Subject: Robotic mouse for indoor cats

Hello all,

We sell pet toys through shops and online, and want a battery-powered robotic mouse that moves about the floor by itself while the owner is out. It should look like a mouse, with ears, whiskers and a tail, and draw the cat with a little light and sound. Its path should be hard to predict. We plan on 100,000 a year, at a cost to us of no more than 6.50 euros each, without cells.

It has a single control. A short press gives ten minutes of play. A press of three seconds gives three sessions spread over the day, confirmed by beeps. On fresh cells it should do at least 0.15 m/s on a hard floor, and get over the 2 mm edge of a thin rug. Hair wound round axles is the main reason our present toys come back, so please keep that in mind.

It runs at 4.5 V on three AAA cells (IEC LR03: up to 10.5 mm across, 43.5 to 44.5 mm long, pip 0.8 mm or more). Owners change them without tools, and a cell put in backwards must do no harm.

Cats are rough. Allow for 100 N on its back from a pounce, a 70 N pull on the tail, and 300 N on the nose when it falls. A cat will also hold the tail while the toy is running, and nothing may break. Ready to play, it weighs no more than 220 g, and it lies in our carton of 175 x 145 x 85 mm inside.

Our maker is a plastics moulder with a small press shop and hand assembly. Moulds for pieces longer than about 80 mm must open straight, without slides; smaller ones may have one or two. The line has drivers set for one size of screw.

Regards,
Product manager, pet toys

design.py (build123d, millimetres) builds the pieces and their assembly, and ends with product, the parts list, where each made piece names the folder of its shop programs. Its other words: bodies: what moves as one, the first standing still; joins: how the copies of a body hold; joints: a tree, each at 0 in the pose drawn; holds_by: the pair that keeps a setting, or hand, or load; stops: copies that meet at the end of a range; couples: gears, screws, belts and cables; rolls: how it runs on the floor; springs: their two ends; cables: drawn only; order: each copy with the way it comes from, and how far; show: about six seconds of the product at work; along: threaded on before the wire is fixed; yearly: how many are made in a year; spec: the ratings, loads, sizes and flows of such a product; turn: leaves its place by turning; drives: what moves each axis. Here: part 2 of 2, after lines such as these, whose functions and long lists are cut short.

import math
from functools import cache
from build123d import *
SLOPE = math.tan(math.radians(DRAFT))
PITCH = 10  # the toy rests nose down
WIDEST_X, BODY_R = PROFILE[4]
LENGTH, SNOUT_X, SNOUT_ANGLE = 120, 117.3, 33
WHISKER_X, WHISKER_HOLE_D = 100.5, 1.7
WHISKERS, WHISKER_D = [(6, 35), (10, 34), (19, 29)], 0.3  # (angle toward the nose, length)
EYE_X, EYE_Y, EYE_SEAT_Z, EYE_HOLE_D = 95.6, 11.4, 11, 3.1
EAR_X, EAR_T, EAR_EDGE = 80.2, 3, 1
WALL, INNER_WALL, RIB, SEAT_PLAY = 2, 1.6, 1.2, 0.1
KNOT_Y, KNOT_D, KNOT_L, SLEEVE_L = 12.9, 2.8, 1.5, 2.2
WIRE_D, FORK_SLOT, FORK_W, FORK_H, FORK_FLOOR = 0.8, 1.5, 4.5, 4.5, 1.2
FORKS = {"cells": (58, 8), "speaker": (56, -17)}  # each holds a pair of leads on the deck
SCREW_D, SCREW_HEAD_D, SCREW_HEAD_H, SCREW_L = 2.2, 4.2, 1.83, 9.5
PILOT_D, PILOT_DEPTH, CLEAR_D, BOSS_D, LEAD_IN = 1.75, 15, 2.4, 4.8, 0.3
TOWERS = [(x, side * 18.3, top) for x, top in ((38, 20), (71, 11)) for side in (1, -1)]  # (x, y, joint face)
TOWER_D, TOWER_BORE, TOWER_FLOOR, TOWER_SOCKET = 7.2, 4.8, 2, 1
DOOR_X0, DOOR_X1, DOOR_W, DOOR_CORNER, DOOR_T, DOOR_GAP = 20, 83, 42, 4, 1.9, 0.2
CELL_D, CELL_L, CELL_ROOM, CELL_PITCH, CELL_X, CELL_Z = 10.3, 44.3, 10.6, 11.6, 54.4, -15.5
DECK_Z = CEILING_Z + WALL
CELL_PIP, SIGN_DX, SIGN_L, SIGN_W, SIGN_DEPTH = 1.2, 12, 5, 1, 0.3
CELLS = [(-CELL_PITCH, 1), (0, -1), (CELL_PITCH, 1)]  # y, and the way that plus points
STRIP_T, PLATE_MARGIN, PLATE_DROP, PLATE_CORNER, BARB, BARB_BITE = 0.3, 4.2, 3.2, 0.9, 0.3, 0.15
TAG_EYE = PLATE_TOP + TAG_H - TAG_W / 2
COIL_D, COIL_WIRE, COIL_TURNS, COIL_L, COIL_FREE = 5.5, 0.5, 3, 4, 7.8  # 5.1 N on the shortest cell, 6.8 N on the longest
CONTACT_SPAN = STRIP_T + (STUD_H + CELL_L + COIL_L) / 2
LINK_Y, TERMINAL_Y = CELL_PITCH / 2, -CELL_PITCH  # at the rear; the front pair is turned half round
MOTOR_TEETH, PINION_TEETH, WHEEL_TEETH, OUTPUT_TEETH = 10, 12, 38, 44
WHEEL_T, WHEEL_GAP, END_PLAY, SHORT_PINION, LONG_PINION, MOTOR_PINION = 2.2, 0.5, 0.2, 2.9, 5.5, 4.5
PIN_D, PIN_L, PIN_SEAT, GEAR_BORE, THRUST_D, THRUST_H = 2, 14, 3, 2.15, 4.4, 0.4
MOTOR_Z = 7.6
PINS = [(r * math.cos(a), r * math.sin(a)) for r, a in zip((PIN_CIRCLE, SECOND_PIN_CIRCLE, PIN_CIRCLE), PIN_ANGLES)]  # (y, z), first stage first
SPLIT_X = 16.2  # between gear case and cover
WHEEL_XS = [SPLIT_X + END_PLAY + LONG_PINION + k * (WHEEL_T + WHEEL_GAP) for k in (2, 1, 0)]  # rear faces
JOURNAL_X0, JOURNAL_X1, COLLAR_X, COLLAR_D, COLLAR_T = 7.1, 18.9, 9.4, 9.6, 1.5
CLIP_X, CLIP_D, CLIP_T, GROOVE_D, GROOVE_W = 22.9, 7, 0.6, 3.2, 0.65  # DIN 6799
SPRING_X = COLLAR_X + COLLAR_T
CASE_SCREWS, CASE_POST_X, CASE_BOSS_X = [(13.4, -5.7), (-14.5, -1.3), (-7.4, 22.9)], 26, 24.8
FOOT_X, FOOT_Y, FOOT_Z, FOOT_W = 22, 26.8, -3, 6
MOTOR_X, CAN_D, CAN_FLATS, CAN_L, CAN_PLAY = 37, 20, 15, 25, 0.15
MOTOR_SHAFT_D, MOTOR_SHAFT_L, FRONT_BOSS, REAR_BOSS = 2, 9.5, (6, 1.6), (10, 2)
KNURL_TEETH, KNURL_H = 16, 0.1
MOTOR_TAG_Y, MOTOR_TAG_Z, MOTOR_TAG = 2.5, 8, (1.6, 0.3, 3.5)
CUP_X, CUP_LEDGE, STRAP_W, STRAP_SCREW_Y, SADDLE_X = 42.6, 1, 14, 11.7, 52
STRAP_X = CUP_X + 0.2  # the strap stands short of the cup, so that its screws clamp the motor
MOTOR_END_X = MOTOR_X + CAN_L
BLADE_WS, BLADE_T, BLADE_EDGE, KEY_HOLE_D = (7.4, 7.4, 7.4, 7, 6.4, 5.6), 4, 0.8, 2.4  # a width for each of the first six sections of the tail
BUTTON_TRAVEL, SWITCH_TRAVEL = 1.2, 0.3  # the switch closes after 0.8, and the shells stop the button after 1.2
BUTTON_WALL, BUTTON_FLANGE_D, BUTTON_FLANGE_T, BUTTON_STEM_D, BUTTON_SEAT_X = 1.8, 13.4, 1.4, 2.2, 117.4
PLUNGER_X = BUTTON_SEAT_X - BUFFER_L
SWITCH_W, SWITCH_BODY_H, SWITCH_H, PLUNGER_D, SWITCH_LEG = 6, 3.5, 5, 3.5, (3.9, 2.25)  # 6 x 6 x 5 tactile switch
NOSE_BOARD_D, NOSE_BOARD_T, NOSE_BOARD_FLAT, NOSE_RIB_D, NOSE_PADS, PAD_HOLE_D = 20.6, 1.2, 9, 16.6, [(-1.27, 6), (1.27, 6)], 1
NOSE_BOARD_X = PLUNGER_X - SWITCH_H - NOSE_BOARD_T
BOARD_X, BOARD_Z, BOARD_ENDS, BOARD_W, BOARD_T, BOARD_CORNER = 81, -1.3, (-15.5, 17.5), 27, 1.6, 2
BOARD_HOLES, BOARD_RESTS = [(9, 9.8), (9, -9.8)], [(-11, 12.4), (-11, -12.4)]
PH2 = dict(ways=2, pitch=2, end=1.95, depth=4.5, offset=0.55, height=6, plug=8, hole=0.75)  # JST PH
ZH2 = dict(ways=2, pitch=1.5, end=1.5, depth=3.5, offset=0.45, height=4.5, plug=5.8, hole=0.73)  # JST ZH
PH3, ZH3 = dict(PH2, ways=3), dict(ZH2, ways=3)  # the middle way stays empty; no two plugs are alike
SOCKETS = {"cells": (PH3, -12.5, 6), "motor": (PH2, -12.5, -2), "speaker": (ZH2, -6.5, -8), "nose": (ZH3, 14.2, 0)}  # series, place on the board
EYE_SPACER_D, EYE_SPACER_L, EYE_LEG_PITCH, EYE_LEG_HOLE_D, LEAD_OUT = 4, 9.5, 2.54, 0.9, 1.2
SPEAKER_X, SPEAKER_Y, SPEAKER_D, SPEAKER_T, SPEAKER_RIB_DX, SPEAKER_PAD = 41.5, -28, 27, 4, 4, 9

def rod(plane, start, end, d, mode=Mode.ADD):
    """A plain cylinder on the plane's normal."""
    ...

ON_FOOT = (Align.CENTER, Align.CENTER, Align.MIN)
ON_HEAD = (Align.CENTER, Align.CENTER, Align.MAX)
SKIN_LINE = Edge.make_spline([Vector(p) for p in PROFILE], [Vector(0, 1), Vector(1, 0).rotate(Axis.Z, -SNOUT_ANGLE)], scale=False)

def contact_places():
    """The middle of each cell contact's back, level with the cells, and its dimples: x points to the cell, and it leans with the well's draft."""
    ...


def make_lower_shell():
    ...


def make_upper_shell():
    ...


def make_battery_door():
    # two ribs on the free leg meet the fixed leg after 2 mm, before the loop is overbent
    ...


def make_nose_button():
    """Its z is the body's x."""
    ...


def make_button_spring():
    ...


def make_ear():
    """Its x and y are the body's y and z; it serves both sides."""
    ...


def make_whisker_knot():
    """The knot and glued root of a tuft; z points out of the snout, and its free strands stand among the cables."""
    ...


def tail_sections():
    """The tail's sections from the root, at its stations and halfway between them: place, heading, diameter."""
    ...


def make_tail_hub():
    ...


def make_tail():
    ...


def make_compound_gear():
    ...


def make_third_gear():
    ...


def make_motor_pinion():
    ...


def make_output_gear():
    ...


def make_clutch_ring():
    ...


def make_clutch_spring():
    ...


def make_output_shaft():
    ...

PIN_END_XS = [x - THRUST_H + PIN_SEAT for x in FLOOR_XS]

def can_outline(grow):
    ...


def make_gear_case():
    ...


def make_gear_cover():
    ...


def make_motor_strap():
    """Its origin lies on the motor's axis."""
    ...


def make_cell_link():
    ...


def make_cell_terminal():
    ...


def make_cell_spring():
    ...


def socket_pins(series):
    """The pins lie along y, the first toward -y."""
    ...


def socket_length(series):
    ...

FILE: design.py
@cache
def make_main_board():
    with BuildPart() as board:
        with BuildSketch():
            with Locations((sum(BOARD_ENDS) / 2, 0)):
                RectangleRounded(BOARD_ENDS[1] - BOARD_ENDS[0], BOARD_W, BOARD_CORNER)
            with Locations(BOARD_HOLES):
                Circle(CLEAR_D / 2, mode=Mode.SUBTRACT)
            for series, x, y in SOCKETS.values():
                with Locations([(x + u, y + v) for u, v in socket_pins(series)]):
                    Circle(series["hole"] / 2, mode=Mode.SUBTRACT)
            with Locations((EYE_X - BOARD_X, 0)), GridLocations(EYE_LEG_PITCH, 2 * EYE_Y, 2, 2):
                Circle(EYE_LEG_HOLE_D / 2, mode=Mode.SUBTRACT)
        extrude(amount=BOARD_T)
    return board.part


@cache
def make_nose_board():
    with BuildPart() as board:
        with BuildSketch():
            Circle(NOSE_BOARD_D / 2)
            split(bisect_by=Plane.XZ.offset(NOSE_BOARD_FLAT), keep=Keep.BOTTOM)
            with Locations(NOSE_PADS):
                Circle(PAD_HOLE_D / 2, mode=Mode.SUBTRACT)
        extrude(amount=NOSE_BOARD_T)
    return board.part


# ---------------------------------------------------------------- bought parts


def make_socket(series):
    length = socket_length(series)
    with BuildPart() as socket:
        with Locations((series["offset"], 0, 0)):
            Box(series["depth"], length, series["height"], align=ON_FOOT)
            with Locations((0, 0, 1.5)):
                Box(series["depth"] - 1, length - 1, series["height"], align=ON_FOOT, mode=Mode.SUBTRACT)
                with Locations((series["depth"] / 2, 0, 0)):
                    Box(2, 1, series["height"], align=ON_FOOT, mode=Mode.SUBTRACT)
        with Locations(socket_pins(series)):
            Cylinder(series["hole"] / 2 - 0.05, BOARD_T + LEAD_OUT, align=ON_HEAD)
    return socket.part


def make_plug(series):
    length = socket_length(series)
    with BuildPart() as plug:
        with Locations((series["offset"], 0, 1.5)):
            Box(series["depth"] - 0.98, length - 0.98, series["plug"] - 1.5, align=ON_FOOT)
            with Locations((series["depth"] / 2 - 0.5, 0, 0)):
                Box(1, 0.9, series["plug"] - 1.5, align=ON_FOOT)
        with Locations((series["offset"], 0, series["plug"])):
            Box(series["depth"] - 0.98, length, 0.8, align=ON_HEAD)
    return plug.part


def make_motor():
    """The shaft leaves the front face, z = 0, toward -z."""
    with BuildPart() as motor:
        extrude(can_outline(0), CAN_L, dir=(0, 0, 1))
        rod(Plane.XY, -FRONT_BOSS[1], 0, FRONT_BOSS[0])
        rod(Plane.XY, CAN_L, CAN_L + REAR_BOSS[1], REAR_BOSS[0])
        with Locations([(s * MOTOR_TAG_Y, MOTOR_TAG_Z, CAN_L) for s in (1, -1)]):
            Box(*MOTOR_TAG, align=ON_FOOT)
        rod(Plane.XY, -FRONT_BOSS[1], CAN_L + REAR_BOSS[1], MOTOR_SHAFT_D + 0.06, Mode.SUBTRACT)
        rod(Plane.XY, 2.8, 17.2, 13.6, Mode.SUBTRACT)
    return motor.part


def make_rotor():
    with BuildPart() as rotor:
        rod(Plane.XY, -MOTOR_SHAFT_L, CAN_L + REAR_BOSS[1] + 0.3, MOTOR_SHAFT_D)
        rod(Plane.XY, 3, 17, 13)
        # a straight knurl for the pinion
        with BuildSketch(Plane.XY.offset(LEAD_IN - MOTOR_SHAFT_L)):
            Polygon(*[Vector(MOTOR_SHAFT_D / 2 + KNURL_H * (-1) ** k, 0).rotate(Axis.Z, 180 * k / KNURL_TEETH) for k in range(2 * KNURL_TEETH)], align=None)
        extrude(amount=MOTOR_PINION - LEAD_IN)
    return rotor.part


def make_capacitor():
    """A ceramic disc whose leads lie on the motor's tags."""
    with BuildPart() as capacitor:
        with Locations((0, 4, 0)):
            Cylinder(2.8, 2)
        with Locations([(s * (MOTOR_TAG_Y - 0.3), 0, 0) for s in (1, -1)]):
            Box(0.5, 4, 0.5, align=(Align.CENTER, Align.MIN, Align.CENTER))
    return capacitor.part


def make_switch():
    with BuildPart() as switch:
        Box(SWITCH_W, SWITCH_W, SWITCH_BODY_H, align=ON_FOOT)
        with GridLocations(2 * SWITCH_LEG[0], 2 * SWITCH_LEG[1], 2, 2):
            Box(1.8, 0.7, 0.3, align=ON_FOOT)
        rod(Plane.XY, 1.5, SWITCH_BODY_H, PLUNGER_D + 0.1, Mode.SUBTRACT)
        rod(Plane.XY, 1.5, 2.5, PLUNGER_D + 1.1, Mode.SUBTRACT)
    return switch.part


def make_plunger():
    with BuildPart() as plunger:
        rod(Plane.XY, 1.5 + SWITCH_TRAVEL, SWITCH_H, PLUNGER_D)
        rod(Plane.XY, 1.5 + SWITCH_TRAVEL, 2.5, PLUNGER_D + 1)
    return plunger.part


def make_speaker():
    """The diaphragm faces +z; magnet and solder pads lie behind."""
    with BuildPart() as speaker:
        Cylinder(SPEAKER_D / 2, SPEAKER_T)
        rod(Plane.XY, SPEAKER_T / 2 - 0.6, SPEAKER_T / 2, SPEAKER_D - 3, Mode.SUBTRACT)
        with Locations((0, 0, -SPEAKER_T / 2)):
            Cylinder(5, 1, align=ON_HEAD)
            with Locations((SPEAKER_PAD, 1.5), (SPEAKER_PAD, -1.5)):
                Box(2, 1.6, 0.6, align=ON_HEAD)
    return speaker.part


def make_eye():
    with BuildPart() as led:
        rod(Plane.XY, 1, 5.2, 3)
        fillet(led.edges().sort_by(Axis.Z)[-1], 1.45)
        rod(Plane.XY, 0, 1, 3.8)
        with GridLocations(EYE_LEG_PITCH, 0, 2, 1):
            Box(0.5, 0.5, EYE_SPACER_L + BOARD_T + LEAD_OUT, align=ON_HEAD)
    return led.part


def make_eye_spacer():
    with BuildPart() as spacer:
        with BuildSketch():
            Circle(EYE_SPACER_D / 2)
            with GridLocations(EYE_LEG_PITCH, 0, 2, 1):
                Circle(EYE_LEG_HOLE_D / 2, mode=Mode.SUBTRACT)
        extrude(amount=EYE_SPACER_L)
    return spacer.part


def make_cell():
    with BuildPart() as cell:
        rod(Plane.XY, 0, CELL_L - CELL_PIP, CELL_D)
        chamfer(cell.edges().filter_by(GeomType.CIRCLE), 0.4)
        rod(Plane.XY, 0, CELL_L, 3.7)
    return cell.part


def make_screw():
    with BuildPart() as screw:
        rod(Plane.XY, 0, SCREW_HEAD_H, SCREW_HEAD_D)
        fillet(screw.edges().sort_by(Axis.Z)[-1], 0.75)
        with Locations((0, 0, SCREW_HEAD_H)):
            for turn in (0, 90):
                Box(2.2, 0.5, 1, rotation=(0, 0, turn), align=ON_HEAD, mode=Mode.SUBTRACT)
        point = 0.8 * SCREW_D
        rod(Plane.XY, point - SCREW_L, 0, SCREW_D)
        with Locations((0, 0, -SCREW_L)):
            Cone(0.2, SCREW_D / 2, point, align=ON_FOOT)
    return screw.part


def make_pin(d, length):
    with BuildPart() as pin:
        rod(Plane.XY, 0, length, d)
        chamfer(pin.edges().filter_by(GeomType.CIRCLE), d / 10)
    return pin.part


def make_e_clip():
    with BuildPart() as clip:
        with BuildSketch():
            Circle(CLIP_D / 2)
            Circle(GROOVE_D / 2, mode=Mode.SUBTRACT)
            Rectangle(CLIP_D, 0.85 * GROOVE_D, align=(Align.MIN, Align.CENTER), mode=Mode.SUBTRACT)
        extrude(amount=CLIP_T)
    return clip.part


# ---------------------------------------------------------------- pose

SIN, COS = math.sin(math.radians(PITCH)), math.cos(math.radians(PITCH))
HEIGHT = max(p.X * SIN + p.Y * COS for p in (SKIN_LINE @ (k / 400) for k in range(400)))
TAIL_ANGLE = min(math.degrees(math.asin(min((HEIGHT - p.X * SIN - d / 2) / (-p.Y * COS), 1))) for p, _, d in tail_sections()[1:])  # its hook lies on the floor
BODY = Pos(0, 0, HEIGHT) * Rot(0, PITCH, 0)
AXIAL = BODY * Location(Plane.YZ)
TAIL_PLACE = BODY * Rot(TAIL_ANGLE, 0, 0)
OUTPUT_PLACE = AXIAL * Rot(0, 0, TAIL_ANGLE)


def gear_turns():
    """The angle of each gear, from the third back to the motor's pinion, at which its teeth mesh."""
    centres = [(0, 0), *PINS[::-1], (0, MOTOR_Z)]
    pairs = [(OUTPUT_TEETH, PINION_TEETH), (WHEEL_TEETH, PINION_TEETH), (WHEEL_TEETH, PINION_TEETH), (WHEEL_TEETH, MOTOR_TEETH)]
    turns = [TAIL_ANGLE]
    for a, b, (wheel, pinion) in zip(centres, centres[1:], pairs):
        line = math.degrees(math.atan2(b[1] - a[1], b[0] - a[0]))
        turns.append(line + 180 - (180 - (line - turns[-1]) * wheel) / pinion)
    return turns[1:]


def at(x, y, z):
    return list((BODY * Pos(x, y, z)).position)


def way(x, y, z):
    return list(Vector(x, y, z).normalized().rotate(Axis.Y, PITCH))


def socket_place(name):
    return BODY * Pos(BOARD_X + SOCKETS[name][1], SOCKETS[name][2], BOARD_Z + BOARD_T)


if __name__ == "__main__":
    third_turn, second_turn, first_turn, motor_turn = gear_turns()
    motor_place = AXIAL * Pos(0, MOTOR_Z, MOTOR_X)
    nose_place = AXIAL * Pos(0, 0, NOSE_BOARD_X)
    contacts = [BODY * place * Location(Plane.YZ) for place, _ in contact_places()]
    screw, gear_pin, eye, cell = make_screw(), make_pin(PIN_D, PIN_L), make_eye(), make_cell()
    eye_places, eye_spacer = [BODY * Pos(EYE_X, side * EYE_Y, BOARD_Z + BOARD_T) for side in (1, -1)], make_eye_spacer()
    cell_seats = [BODY * Pos(CELL_X, y, CELL_Z) * Rot(0, 90 * plus, 0) * Pos(0, 0, STRIP_T - CONTACT_SPAN) for y, plus in CELLS]
    assembly = Compound(children=[
        BODY * make_lower_shell(),  # Lower shell-1
        BODY * make_upper_shell(),  # Upper shell-1
        BODY * make_battery_door(),  # Battery door-1
        AXIAL * make_nose_button(),  # Nose button-1
        AXIAL * Pos(0, 0, PLUNGER_X) * make_button_spring(),  # Button spring-1
        *[BODY * Pos(EAR_X, 0, 0) * Rot(0, 0, turn) * Location(Plane.YZ) * make_ear() for turn in (0, 180)],  # Ear
        *[place * Pos(0, 0, EYE_SPACER_L) * eye for place in eye_places],  # Eye
        *[place * eye_spacer for place in eye_places],  # Eye spacer
        *[BODY * Pos(WHISKER_X, side * KNOT_Y, 0) * Rot(-90 * side, 0, 0) * make_whisker_knot() for side in (1, -1)],  # Whisker knot
        TAIL_PLACE * make_tail(),  # Tail-1
        TAIL_PLACE * make_tail_hub(),  # Tail hub-1
        OUTPUT_PLACE * make_output_shaft(),  # Output shaft-1
        OUTPUT_PLACE * Pos(0, 0, SPRING_X) * make_clutch_spring(),  # Clutch spring-1
        OUTPUT_PLACE * make_clutch_ring(),  # Clutch ring-1
        OUTPUT_PLACE * make_output_gear(),  # Output gear-1
        OUTPUT_PLACE * Pos(0, 0, CLIP_X) * make_e_clip(),  # E-clip-1
        AXIAL * make_gear_case(),  # Gear case-1
        AXIAL * make_gear_cover(),  # Gear cover-1
        *[AXIAL * Pos(y, z, end - PIN_L) * gear_pin for (y, z), end in zip(PINS, PIN_END_XS)],  # Gear pin
        AXIAL * Pos(*PINS[0], WHEEL_XS[0]) * Rot(0, 0, first_turn) * make_compound_gear(),  # Compound gear-1
        AXIAL * Pos(*PINS[1], WHEEL_XS[1]) * Rot(0, 0, second_turn) * make_compound_gear(),  # Compound gear-2
        AXIAL * Pos(*PINS[2], WHEEL_XS[2]) * Rot(0, 0, third_turn) * make_third_gear(),  # Third gear-1
        motor_place * Pos(0, 0, -MOTOR_SHAFT_L) * Rot(0, 0, motor_turn) * make_motor_pinion(),  # Motor pinion-1
        motor_place * make_motor(),  # Motor-1
        motor_place * make_rotor(),  # Motor rotor-1
        motor_place * Pos(0, MOTOR_TAG_Z + MOTOR_TAG[1] / 2, CAN_L + 1.4) * make_capacitor(),  # Motor capacitor-1
        AXIAL * Pos(0, MOTOR_Z, 0) * make_motor_strap(),  # Motor strap-1
        *[place * make_cell_link() for place in contacts[:2]],  # Cell link
        *[place * make_cell_terminal() for place in contacts[2:]],  # Cell terminal
        *[seat * make_cell_spring() for seat in cell_seats],  # Cell spring
        *[seat * Pos(0, 0, COIL_L) * cell for seat in cell_seats],  # Cell
        BODY * Pos(BOARD_X, 0, BOARD_Z) * make_main_board(),  # Main board-1
        socket_place("cells") * make_socket(PH3),  # Cell socket-1
        socket_place("cells") * make_plug(PH3),  # Cell plug-1
        socket_place("motor") * make_socket(PH2),  # Power socket-1
        socket_place("motor") * make_plug(PH2),  # Power plug-1
        socket_place("speaker") * make_socket(ZH2),  # Signal socket-1
        socket_place("speaker") * make_plug(ZH2),  # Signal plug-1
        socket_place("nose") * make_socket(ZH3),  # Nose socket-1
        socket_place("nose") * make_plug(ZH3),  # Nose plug-1
        nose_place * make_nose_board(),  # Nose board-1
        nose_place * Pos(0, 0, NOSE_BOARD_T) * make_switch(),  # Nose switch-1
        nose_place * Pos(0, 0, NOSE_BOARD_T) * make_plunger(),  # Switch plunger-1
        BODY * Pos(SPEAKER_X, SPEAKER_Y, 0) * Rot(90, 0, 0) * make_speaker(),  # Speaker-1
        *[AXIAL * Pos(y, z, SPLIT_X - INNER_WALL) * Rot(180, 0, 0) * screw for y, z in CASE_SCREWS],  # Screw
        *[AXIAL * Pos(side * STRAP_SCREW_Y, MOTOR_Z, STRAP_X + INNER_WALL) * screw for side in (1, -1)],  # Screw
        *[BODY * Pos(FOOT_X, side * FOOT_Y, FOOT_Z + INNER_WALL) * screw for side in (1, -1)],  # Screw
        *[BODY * Pos(BOARD_X + x, y, BOARD_Z + BOARD_T) * screw for x, y in BOARD_HOLES],  # Screw
        *[BODY * Pos(x, y, top - TOWER_FLOOR) * Rot(180, 0, 0) * screw for x, y, top in TOWERS],  # Screw
    ])

# ---------------------------------------------------------------- product

AHEAD, ASTERN, UP, DOWN, LEFT, RIGHT = (1, 0, 0), (-1, 0, 0), (0, 0, 1), (0, 0, -1), (0, 1, 0), (0, -1, 0)


def lead(colour, *points):
    return {"d": WIRE_D, "finish": f"{colour} plastic", "through": [["body", at(*p), way(*d)] for p, d in points]}


def plug_end(name, pin, rise):
    """The last stretch of a lead, straight down into its plug."""
    series, x, y = SOCKETS[name]
    x, y, z = BOARD_X + x + series["offset"], y + socket_pins(series)[pin][1], BOARD_Z + BOARD_T + series["plug"]
    return [((x, y, z + rise), DOWN), ((x, y, z), DOWN)]


def in_fork(name, side):
    """One of the two leads that lie side by side in a fork."""
    x, y = FORKS[name]
    return (x + side * (FORK_SLOT - WIRE_D) / 2, y, DECK_Z + FORK_FLOOR + WIRE_D), LEFT


def whisker(side, angle, length):
    root, heading = Vector(WHISKER_X, side * (KNOT_Y + SLEEVE_L), 0), Vector(0, side, 0).rotate(Axis.Z, -side * angle)
    return {"d": WHISKER_D, "finish": "#dcdcdc plastic", "through": [["body", at(*p), way(*heading)] for p in (root, root + heading * length)]}


def put(*copies, side=None, travel=40):
    return {"put": list(copies), **({"from": way(*side), "travel": travel} if side else {})}


def numbered(name, *numbers):
    return [f"{name}-{n}" for n in numbers]


def spindle(name, body, y, z, x):
    return {"name": name, "type": "hinge", "on": "body", "moves": body, "at": at(x, y, z), "axis": way(*AHEAD)}


def made(folder, material, finish, **more):
    return {"folder": folder, "material": material, "finish": finish, **more}


def bought(name, finish, material, grams, **more):
    return {"bought": name, "finish": finish, "material": material, "grams": grams, **more}


WHITE, BLACK, NATURAL, CASE_GREY = "#ececf0 plastic", "#141416 rubber", "#f0ead8 plastic", "#55585c plastic"
MOTOR = "brushed DC motor, 130 frame, knurled shaft, 4.5 V, 8000 rpm, 0.9 A and 3.9 mN m stalled"
SWITCH = "tactile switch 6 x 6 x 5, 12 V 50 mA, 3.5 N"
TERMINAL_TAG_DX, TERMINAL_TAG_Z = CONTACT_SPAN - STRIP_T - TAG_EYE * SLOPE, CELL_Z + TAG_EYE
TAG_X, TAG_Z = MOTOR_END_X + MOTOR_TAG[2], MOTOR_Z + MOTOR_TAG_Z
PAD_Y = SPEAKER_Y + SPEAKER_T / 2 + 0.6
BOARD_SOCKETS, BOARD_PLUGS = ([f"{use} {part}-1" for use in ("Cell", "Power", "Signal", "Nose")] for part in ("socket", "plug"))
CONTACTS = numbered("Cell link", 1, 2) + numbered("Cell terminal", 1, 2)
SPRUNG_CONTACTS = list(zip(numbered("Cell spring", 1, 2, 3), ("Cell terminal-1", "Cell link-2", "Cell link-1")))
BLADE_TIP = (TAIL_PLACE * Pos(tail_sections()[len(BLADE_WS) - 1][0])).position

product = {
    "name": "RoloRat rolling cat toy",
    "yearly": 100000,
    "pieces": {
        "Lower shell": made("lower_shell", "ABS", WHITE),
        "Upper shell": made("upper_shell", "ABS", WHITE),
        "Battery door": made("battery_door", "ABS", WHITE),
        "Nose button": made("nose_button", "ABS", WHITE),
        "Button spring": made("button_spring", "spring steel", "steel"),
        "Ear": made("ear", "TPE", BLACK),
        "Tail": made("tail", "rubber EPDM", BLACK),
        "Tail hub": made("tail_hub", "PA6", "black plastic"),  # unfilled, so that a fall bends its arm and does not snap it
        "Output shaft": made("output_shaft", "cold-heading steel C10C", "zinc steel"),
        "Clutch spring": made("clutch_spring", "spring steel", "steel"),
        "Clutch ring": made("clutch_ring", "PA6", NATURAL),
        "Output gear": made("output_gear", "acetal (POM)", "white plastic"),
        "Third gear": made("third_gear", "PA6", NATURAL),
        "Compound gear": made("compound_gear", "acetal (POM)", "white plastic"),
        "Motor pinion": made("motor_pinion", "PA6", NATURAL),
        "Gear case": made("gear_case", "PA6", CASE_GREY),
        "Gear cover": made("gear_cover", "PA6", CASE_GREY),
        "Motor strap": made("motor_strap", "ABS", CASE_GREY),
        "Cell link": made("cell_link", "steel DC01", "nickel"),
        "Cell terminal": made("cell_terminal", "steel DC01", "nickel"),
        "Cell spring": made("cell_spring", "spring steel", "nickel"),
        "Main board": made("main_board", "FR4", "green plastic"),
        "Nose board": made("nose_board", "FR4", "green plastic"),
        "Motor": bought(MOTOR, "zinc steel", "steel", 12),
        "Motor rotor": bought(MOTOR, "steel", "steel", 6),
        "Motor capacitor": bought("ceramic disc capacitor 100 nF 50 V", "#c98a3c plastic", "ceramic", 0.2),
        "Nose switch": bought(SWITCH, "black plastic", "PA6", 0.25),
        "Switch plunger": bought(SWITCH, "black plastic", "PA6", 0.05),
        "Speaker": bought("mylar speaker 27 mm, 32 ohm 0.25 W", "black plastic", "ABS", 5.5),
        "Eye": bought("red LED, 3 mm, clear lens, 2 V 20 mA, long leads", "clear", "PC", 0.15),
        "Eye spacer": bought(f"nylon spacer {EYE_SPACER_D} x {EYE_SPACER_L} with two holes, for T-1 leads", "black plastic", "PA6", 0.12),
        "Whisker knot": bought("nylon monofilament 0.3 mm, three strands knotted", "#dcdcdc plastic", "PA6", 0.03),
        "Cell": {"bought": "CELL AAA", "grams": 11.5},
        "Cell socket": bought("JST PH 3-pin socket B3B-PH-K, 2 A", NATURAL, "PA6", 0.2),
        "Cell plug": bought("JST PH 3-pin plug PHR-3, 2 A", "white plastic", "PA6", 0.15),
        "Power socket": bought("JST PH 2-pin socket B2B-PH-K, 2 A", NATURAL, "PA6", 0.15),
        "Power plug": bought("JST PH 2-pin plug PHR-2, 2 A", "white plastic", "PA6", 0.12),
        "Signal socket": bought("JST ZH 2-pin socket B2B-ZR, 1 A", NATURAL, "PA6", 0.08),
        "Signal plug": bought("JST ZH 2-pin plug ZHR-2, 1 A", "white plastic", "PA6", 0.06),
        "Nose socket": bought("JST ZH 3-pin socket B3B-ZR, 1 A", NATURAL, "PA6", 0.1),
        "Nose plug": bought("JST ZH 3-pin plug ZHR-3, 1 A", "white plastic", "PA6", 0.08),
        "Gear pin": {"bought": f"ISO2338 {PIN_D}x{PIN_L}"},
        "E-clip": {"bought": f"DIN6799 {GROOVE_D}"},
        "Screw": {"bought": f"TAPPING {SCREW_D}x{SCREW_L}"},
    },
    # The tail is the reaction arm: it stays on the floor, and the body turns about its shaft.
    "bodies": {
        "tail": ["Tail-1", "Tail hub-1", "Output shaft-1", "Clutch spring-1", "Clutch ring-1", "Output gear-1", "E-clip-1"],
        "body": ["Lower shell-1", "Upper shell-1", "Battery door-1", "Gear case-1", "Gear cover-1", "Motor-1", "Motor capacitor-1", "Motor strap-1", "Main board-1", "Nose board-1", "Nose switch-1", "Speaker-1",
                 *BOARD_SOCKETS, *BOARD_PLUGS, *CONTACTS, *[c for name in ("Ear", "Eye", "Eye spacer", "Whisker knot") for c in numbered(name, 1, 2)],
                 *numbered("Gear pin", 1, 2, 3), *numbered("Cell spring", 1, 2, 3), *numbered("Cell", 1, 2, 3), *numbered("Screw", *range(1, 14))],
        "third gear": ["Third gear-1"],
        "second gear": ["Compound gear-2"],
        "first gear": ["Compound gear-1"],
        "rotor": ["Motor rotor-1", "Motor pinion-1"],
        "nose": ["Nose button-1", "Button spring-1"],
        "plunger": ["Switch plunger-1"],
    },
    "joins": [
        ["Tail-1", "Tail hub-1", "overmould"], ["Tail hub-1", "Output shaft-1", "press"], ["E-clip-1", "Output shaft-1", "snap"], ["Motor pinion-1", "Motor rotor-1", "press"],
        ["Battery door-1", "Lower shell-1", "snap"], ["Motor capacitor-1", "Motor-1", "solder"], ["Nose switch-1", "Nose board-1", "solder"],
        *[[pin, "Gear case-1", "press"] for pin in numbered("Gear pin", 1, 2, 3)],  # a light push fit: the cover's blind bores keep them in
        *[[contact, "Lower shell-1", "press"] for contact in CONTACTS],  # barbed
        *[[spring, contact, "solder"] for spring, contact in SPRUNG_CONTACTS],
        *[[ear, "Upper shell-1", "press"] for ear in numbered("Ear", 1, 2)],
        *[[part, "Main board-1", "solder"] for part in numbered("Eye", 1, 2) + BOARD_SOCKETS],
        *[[tuft, "Lower shell-1", "glue"] for tuft in numbered("Whisker knot", 1, 2)],
        # a plug is held by its housing's friction lock, and pulls out by hand
        *[[plug, socket, "press"] for plug, socket in zip(BOARD_PLUGS, BOARD_SOCKETS)],
    ],
    "joints": [
        {"name": "tail drive", "type": "hinge", "on": "tail", "moves": "body", "at": at(COLLAR_X, 0, 0), "axis": way(*AHEAD)},
        spindle("third stage", "third gear", *PINS[2], WHEEL_XS[2]),
        spindle("second stage", "second gear", *PINS[1], WHEEL_XS[1]),
        spindle("first stage", "first gear", *PINS[0], WHEEL_XS[0]),
        spindle("motor", "rotor", 0, MOTOR_Z, MOTOR_X),
        {"name": "nose press", "type": "slide", "on": "body", "moves": "nose", "at": at(SNOUT_X, 0, 0), "axis": way(*ASTERN), "range": [0, BUTTON_TRAVEL]},
        {"name": "switch", "type": "slide", "on": "body", "moves": "plunger", "at": at(PLUNGER_X, 0, 0), "axis": way(*ASTERN), "range": [0, SWITCH_TRAVEL], "holds_by": ["Switch plunger-1", "Nose switch-1"]},
    ],
    "stops": [
        *[{"joint": "nose press", "at": end, "between": ["Nose button-1", "Lower shell-1"]} for end in (0, BUTTON_TRAVEL)],
        *[{"joint": "switch", "at": end, "between": ["Switch plunger-1", "Nose switch-1"]} for end in (0, SWITCH_TRAVEL)],
    ],
    "springs": [{"copy": "Button spring-1", "from": ["plunger", at(PLUNGER_X, 0, 0)], "to": ["nose", at(BUTTON_SEAT_X, 0, 0)]}],
    "couples": [
        {"follows": "third stage", "drive": "tail drive", "ratio": OUTPUT_TEETH / PINION_TEETH, "between": ["Third gear-1", "Output gear-1"]},
        {"follows": "second stage", "drive": "third stage", "ratio": -WHEEL_TEETH / PINION_TEETH, "between": ["Compound gear-2", "Third gear-1"]},
        {"follows": "first stage", "drive": "second stage", "ratio": -WHEEL_TEETH / PINION_TEETH, "between": ["Compound gear-1", "Compound gear-2"]},
        {"follows": "motor", "drive": "first stage", "ratio": -WHEEL_TEETH / MOTOR_TEETH, "between": ["Motor pinion-1", "Compound gear-1"]},
    ],
    # 0.8 mN m at 6300 rpm, through 140 : 1 at 66 %, gives 0.075 N m at 45 rpm; the motor would stall at 0.36 N m.
    # The clutch needs no grease to let go: it slips at 0.10 N m greased (friction 0.1), 0.14 dry (0.2) and 0.21 at worst (0.3).
    "drives": [{"joint": "tail drive", "by": ["Motor-1", "Motor rotor-1"], "rated": 0.075, "peak": 0.15, "speed": 270, "brake": False}],
    # The teardrop is its own wheel; being tapered it rolls in arcs, not along a line
    "rolls": {"along": [0, 1, 0], "wheels": [["tail drive", "Lower shell-1", "Upper shell-1", "Battery door-1"]], "driven_by": "tail drive"},

    # One rail: three AAA cells in series, 4.5 V, 0.3 A running and up to 1 A at a start, through J1, a resettable fuse and the polarity guard Q6.
    # Motor: H-bridge Q2 to Q5 (4 A), J2; the controller U1 reads its current on the shunt R7, and shuts the bridge after 0.5 s over 0.55 A.
    # U1 runs on its own store, D4 and C3, through a bounce of the cells. Speaker: transistor Q1, J3. Eyes D2 and D3: on the board, from U1 through a resistor each.
    # Nose switch: input of U1, J4; it starts and stops the drive. All of them roll with the body, so no lead crosses the joint, and none goes to the upper shell.
    "cables": [
        lead("red", ((CELL_X + TERMINAL_TAG_DX, -TERMINAL_Y, TERMINAL_TAG_Z), ASTERN), ((73, 8, -6.4), (-1, -0.8, 0)), ((62, 3.5, -6.4), ASTERN), in_fork("cells", 1),
             ((58.8, 13, -1.5), UP), ((60.5, 13, 8), (0.4, -0.1, 1)), ((65.5, 9.8, 12.5), (1, -0.6, 0)), *plug_end("cells", -1, 0.8)),
        lead("black", ((CELL_X - TERMINAL_TAG_DX, TERMINAL_Y, TERMINAL_TAG_Z), AHEAD), ((40, -11, -6.4), AHEAD), ((52, -9, -6.4), (1, 0.5, 0)), ((57.6, 0, -6.4), LEFT), in_fork("cells", -1),
             ((57.6, 13, -1.5), UP), ((59.2, 13.4, 9), (0.4, 0, 1)), ((65.6, 9, 14.6), (1, -1.1, 0)), *plug_end("cells", 0, 2)),
        *[lead(colour, ((TAG_X, side * MOTOR_TAG_Y, TAG_Z), (1, 0, -0.3)), *plug_end("motor", pin, 2.5)) for colour, side, pin in (("red", -1, 0), ("black", 1, 1))],
        *[lead("yellow", ((SPEAKER_X + SPEAKER_PAD, PAD_Y, 3 * k - 1.5), (1, 0.5, 0)), ((54.6 + k, -22, 2 * k - 4), (0.4, 1, -1)), in_fork("speaker", 2 * k - 1), ((60 + k, -12.5 + k, -1 - k), (0.7, 0, 1)),
               ((65 + k, -11 + k, 8), (0.7, 0.2, 1)), ((71.5, -9.4 + 1.5 * k, 11.6), (1, 0.2, 0)), *plug_end("speaker", k, 2)) for k in (0, 1)],
        *[lead("blue", ((NOSE_BOARD_X, *pad), ASTERN), ((101.6, pad[0], 7.6), (-0.8, 0, 1)), ((98.8, pad[0] * 1.1, 9.4), ASTERN), *plug_end("nose", pin, 0.3)) for pin, pad in zip((0, -1), NOSE_PADS)],
        *[whisker(side, *strand) for side in (1, -1) for strand in WHISKERS],  # no leads, but the whiskers' nylon strands, which bend past the tail and the floor
    ],
    "order": [
        {"group": "output", "steps": [put("Output shaft-1"), put("Clutch spring-1", side=AHEAD), put("Output gear-1", side=AHEAD), put("Clutch ring-1", side=AHEAD),
                                      put("E-clip-1", side=(0, -math.cos(math.radians(TAIL_ANGLE)), -math.sin(math.radians(TAIL_ANGLE))))]},
        {"group": "motor", "steps": [put("Motor-1", "Motor rotor-1"), put("Motor capacitor-1", side=UP)]},
        {"group": "tail", "steps": [put("Tail hub-1"), put("Tail-1", side=ASTERN)]},
        # the pinion is larger than the motor's seat: it is pressed on in the open case, with an anvil behind the shaft's rear end
        # teeth, pins, journals and dogs get a film of silicone grease before the cover goes on
        {"group": "gearbox", "steps": [
            put("Gear case-1"), put("@motor", side=AHEAD), put("Motor strap-1", side=AHEAD), put(*numbered("Screw", 4, 5), side=AHEAD), put("Motor pinion-1", side=ASTERN),
            put(*numbered("Gear pin", 1, 2, 3), side=ASTERN), put("Compound gear-1", side=ASTERN), put("Compound gear-2", side=ASTERN), put("Third gear-1", side=ASTERN),
            put("@output", side=ASTERN), put("Gear cover-1", side=ASTERN), put(*numbered("Screw", 1, 2, 3), side=ASTERN), put("@tail", side=ASTERN, travel=10)]},
        {"group": "main board", "steps": [put("Main board-1"), put(*BOARD_SOCKETS, *numbered("Eye spacer", 1, 2), side=UP), put(*numbered("Eye", 1, 2), side=UP)]},
        {"group": "nose board", "steps": [put("Nose board-1"), put("Nose switch-1", "Switch plunger-1", side=AHEAD)]},
        {"group": "button", "steps": [put("Nose button-1"), put("Button spring-1", side=ASTERN)]},
        *[{"group": f"contact {k + 1}", "steps": [put(contact), put(spring, side=(plus, 0, 0))]} for k, ((spring, contact), (_, plus)) in enumerate(zip(SPRUNG_CONTACTS, CELLS))],
        {"group": "top", "steps": [put("Upper shell-1"), put(*numbered("Ear", 1, 2), side=DOWN)]},
        put("Lower shell-1"),
        *[put(contact, side=DOWN) for contact in ("@contact 1", "@contact 2", "@contact 3", "Cell terminal-2")],
        put("@gearbox", side=UP, travel=90), put(*numbered("Screw", 6, 7), side=UP),
        put("@main board", side=UP), put(*numbered("Screw", 8, 9), side=UP),
        put("Speaker-1", side=UP), put("@nose board", side=UP), put("@button", side=UP), put(*numbered("Whisker knot", 1, 2), side=UP),
        put(*BOARD_PLUGS, side=UP),
        put("@top", side=UP), put(*numbered("Screw", 10, 11, 12, 13), side=DOWN, travel=60),
        put(*numbered("Cell", 1, 2, 3), side=DOWN),
        {"put": ["Battery door-1"], "turn": {"at": at(DOOR_X1 + 1, 0, -23), "axis": way(*RIGHT), "angle": 11}, "path": [[3 * v for v in way(-1, 0, -0.5)], [25 * v for v in way(*DOWN)]]},
    ],
    "show": [
        {"move": {"nose press": BUTTON_TRAVEL, "switch": SWITCH_TRAVEL}, "seconds": 0.3},
        {"move": {"nose press": 0, "switch": 0}, "seconds": 0.2},
        {"light": True, "seconds": 0.5},
        {"move": {"tail drive": -450}, "seconds": 1.8, "steady": True},
        {"move": {"tail drive": 180}, "seconds": 2.4, "steady": True},
        {"move": {"tail drive": 0}, "seconds": 0.8},
    ],
    "spec": {"grams": 199, "size": [151.3, None, 75], "volts": 4.5, "loads": [
        {"joint": "tail drive", "newton_metres": 0.15},  # the tail held
        {"on": "Tail hub-1", "newtons": 70, "way": way(*ASTERN), "at": list(BLADE_TIP)},  # a pull on the tail, which enters at the end of the hub's arm
        {"on": "Upper shell-1", "newtons": 100, "way": way(*DOWN), "at": at(WIDEST_X, 0, BODY_R)},  # a pounce
        {"on": "Nose button-1", "newtons": 300, "way": way(*ASTERN), "at": at(LENGTH, 0, 0)},  # a fall on the nose
    ]},
}
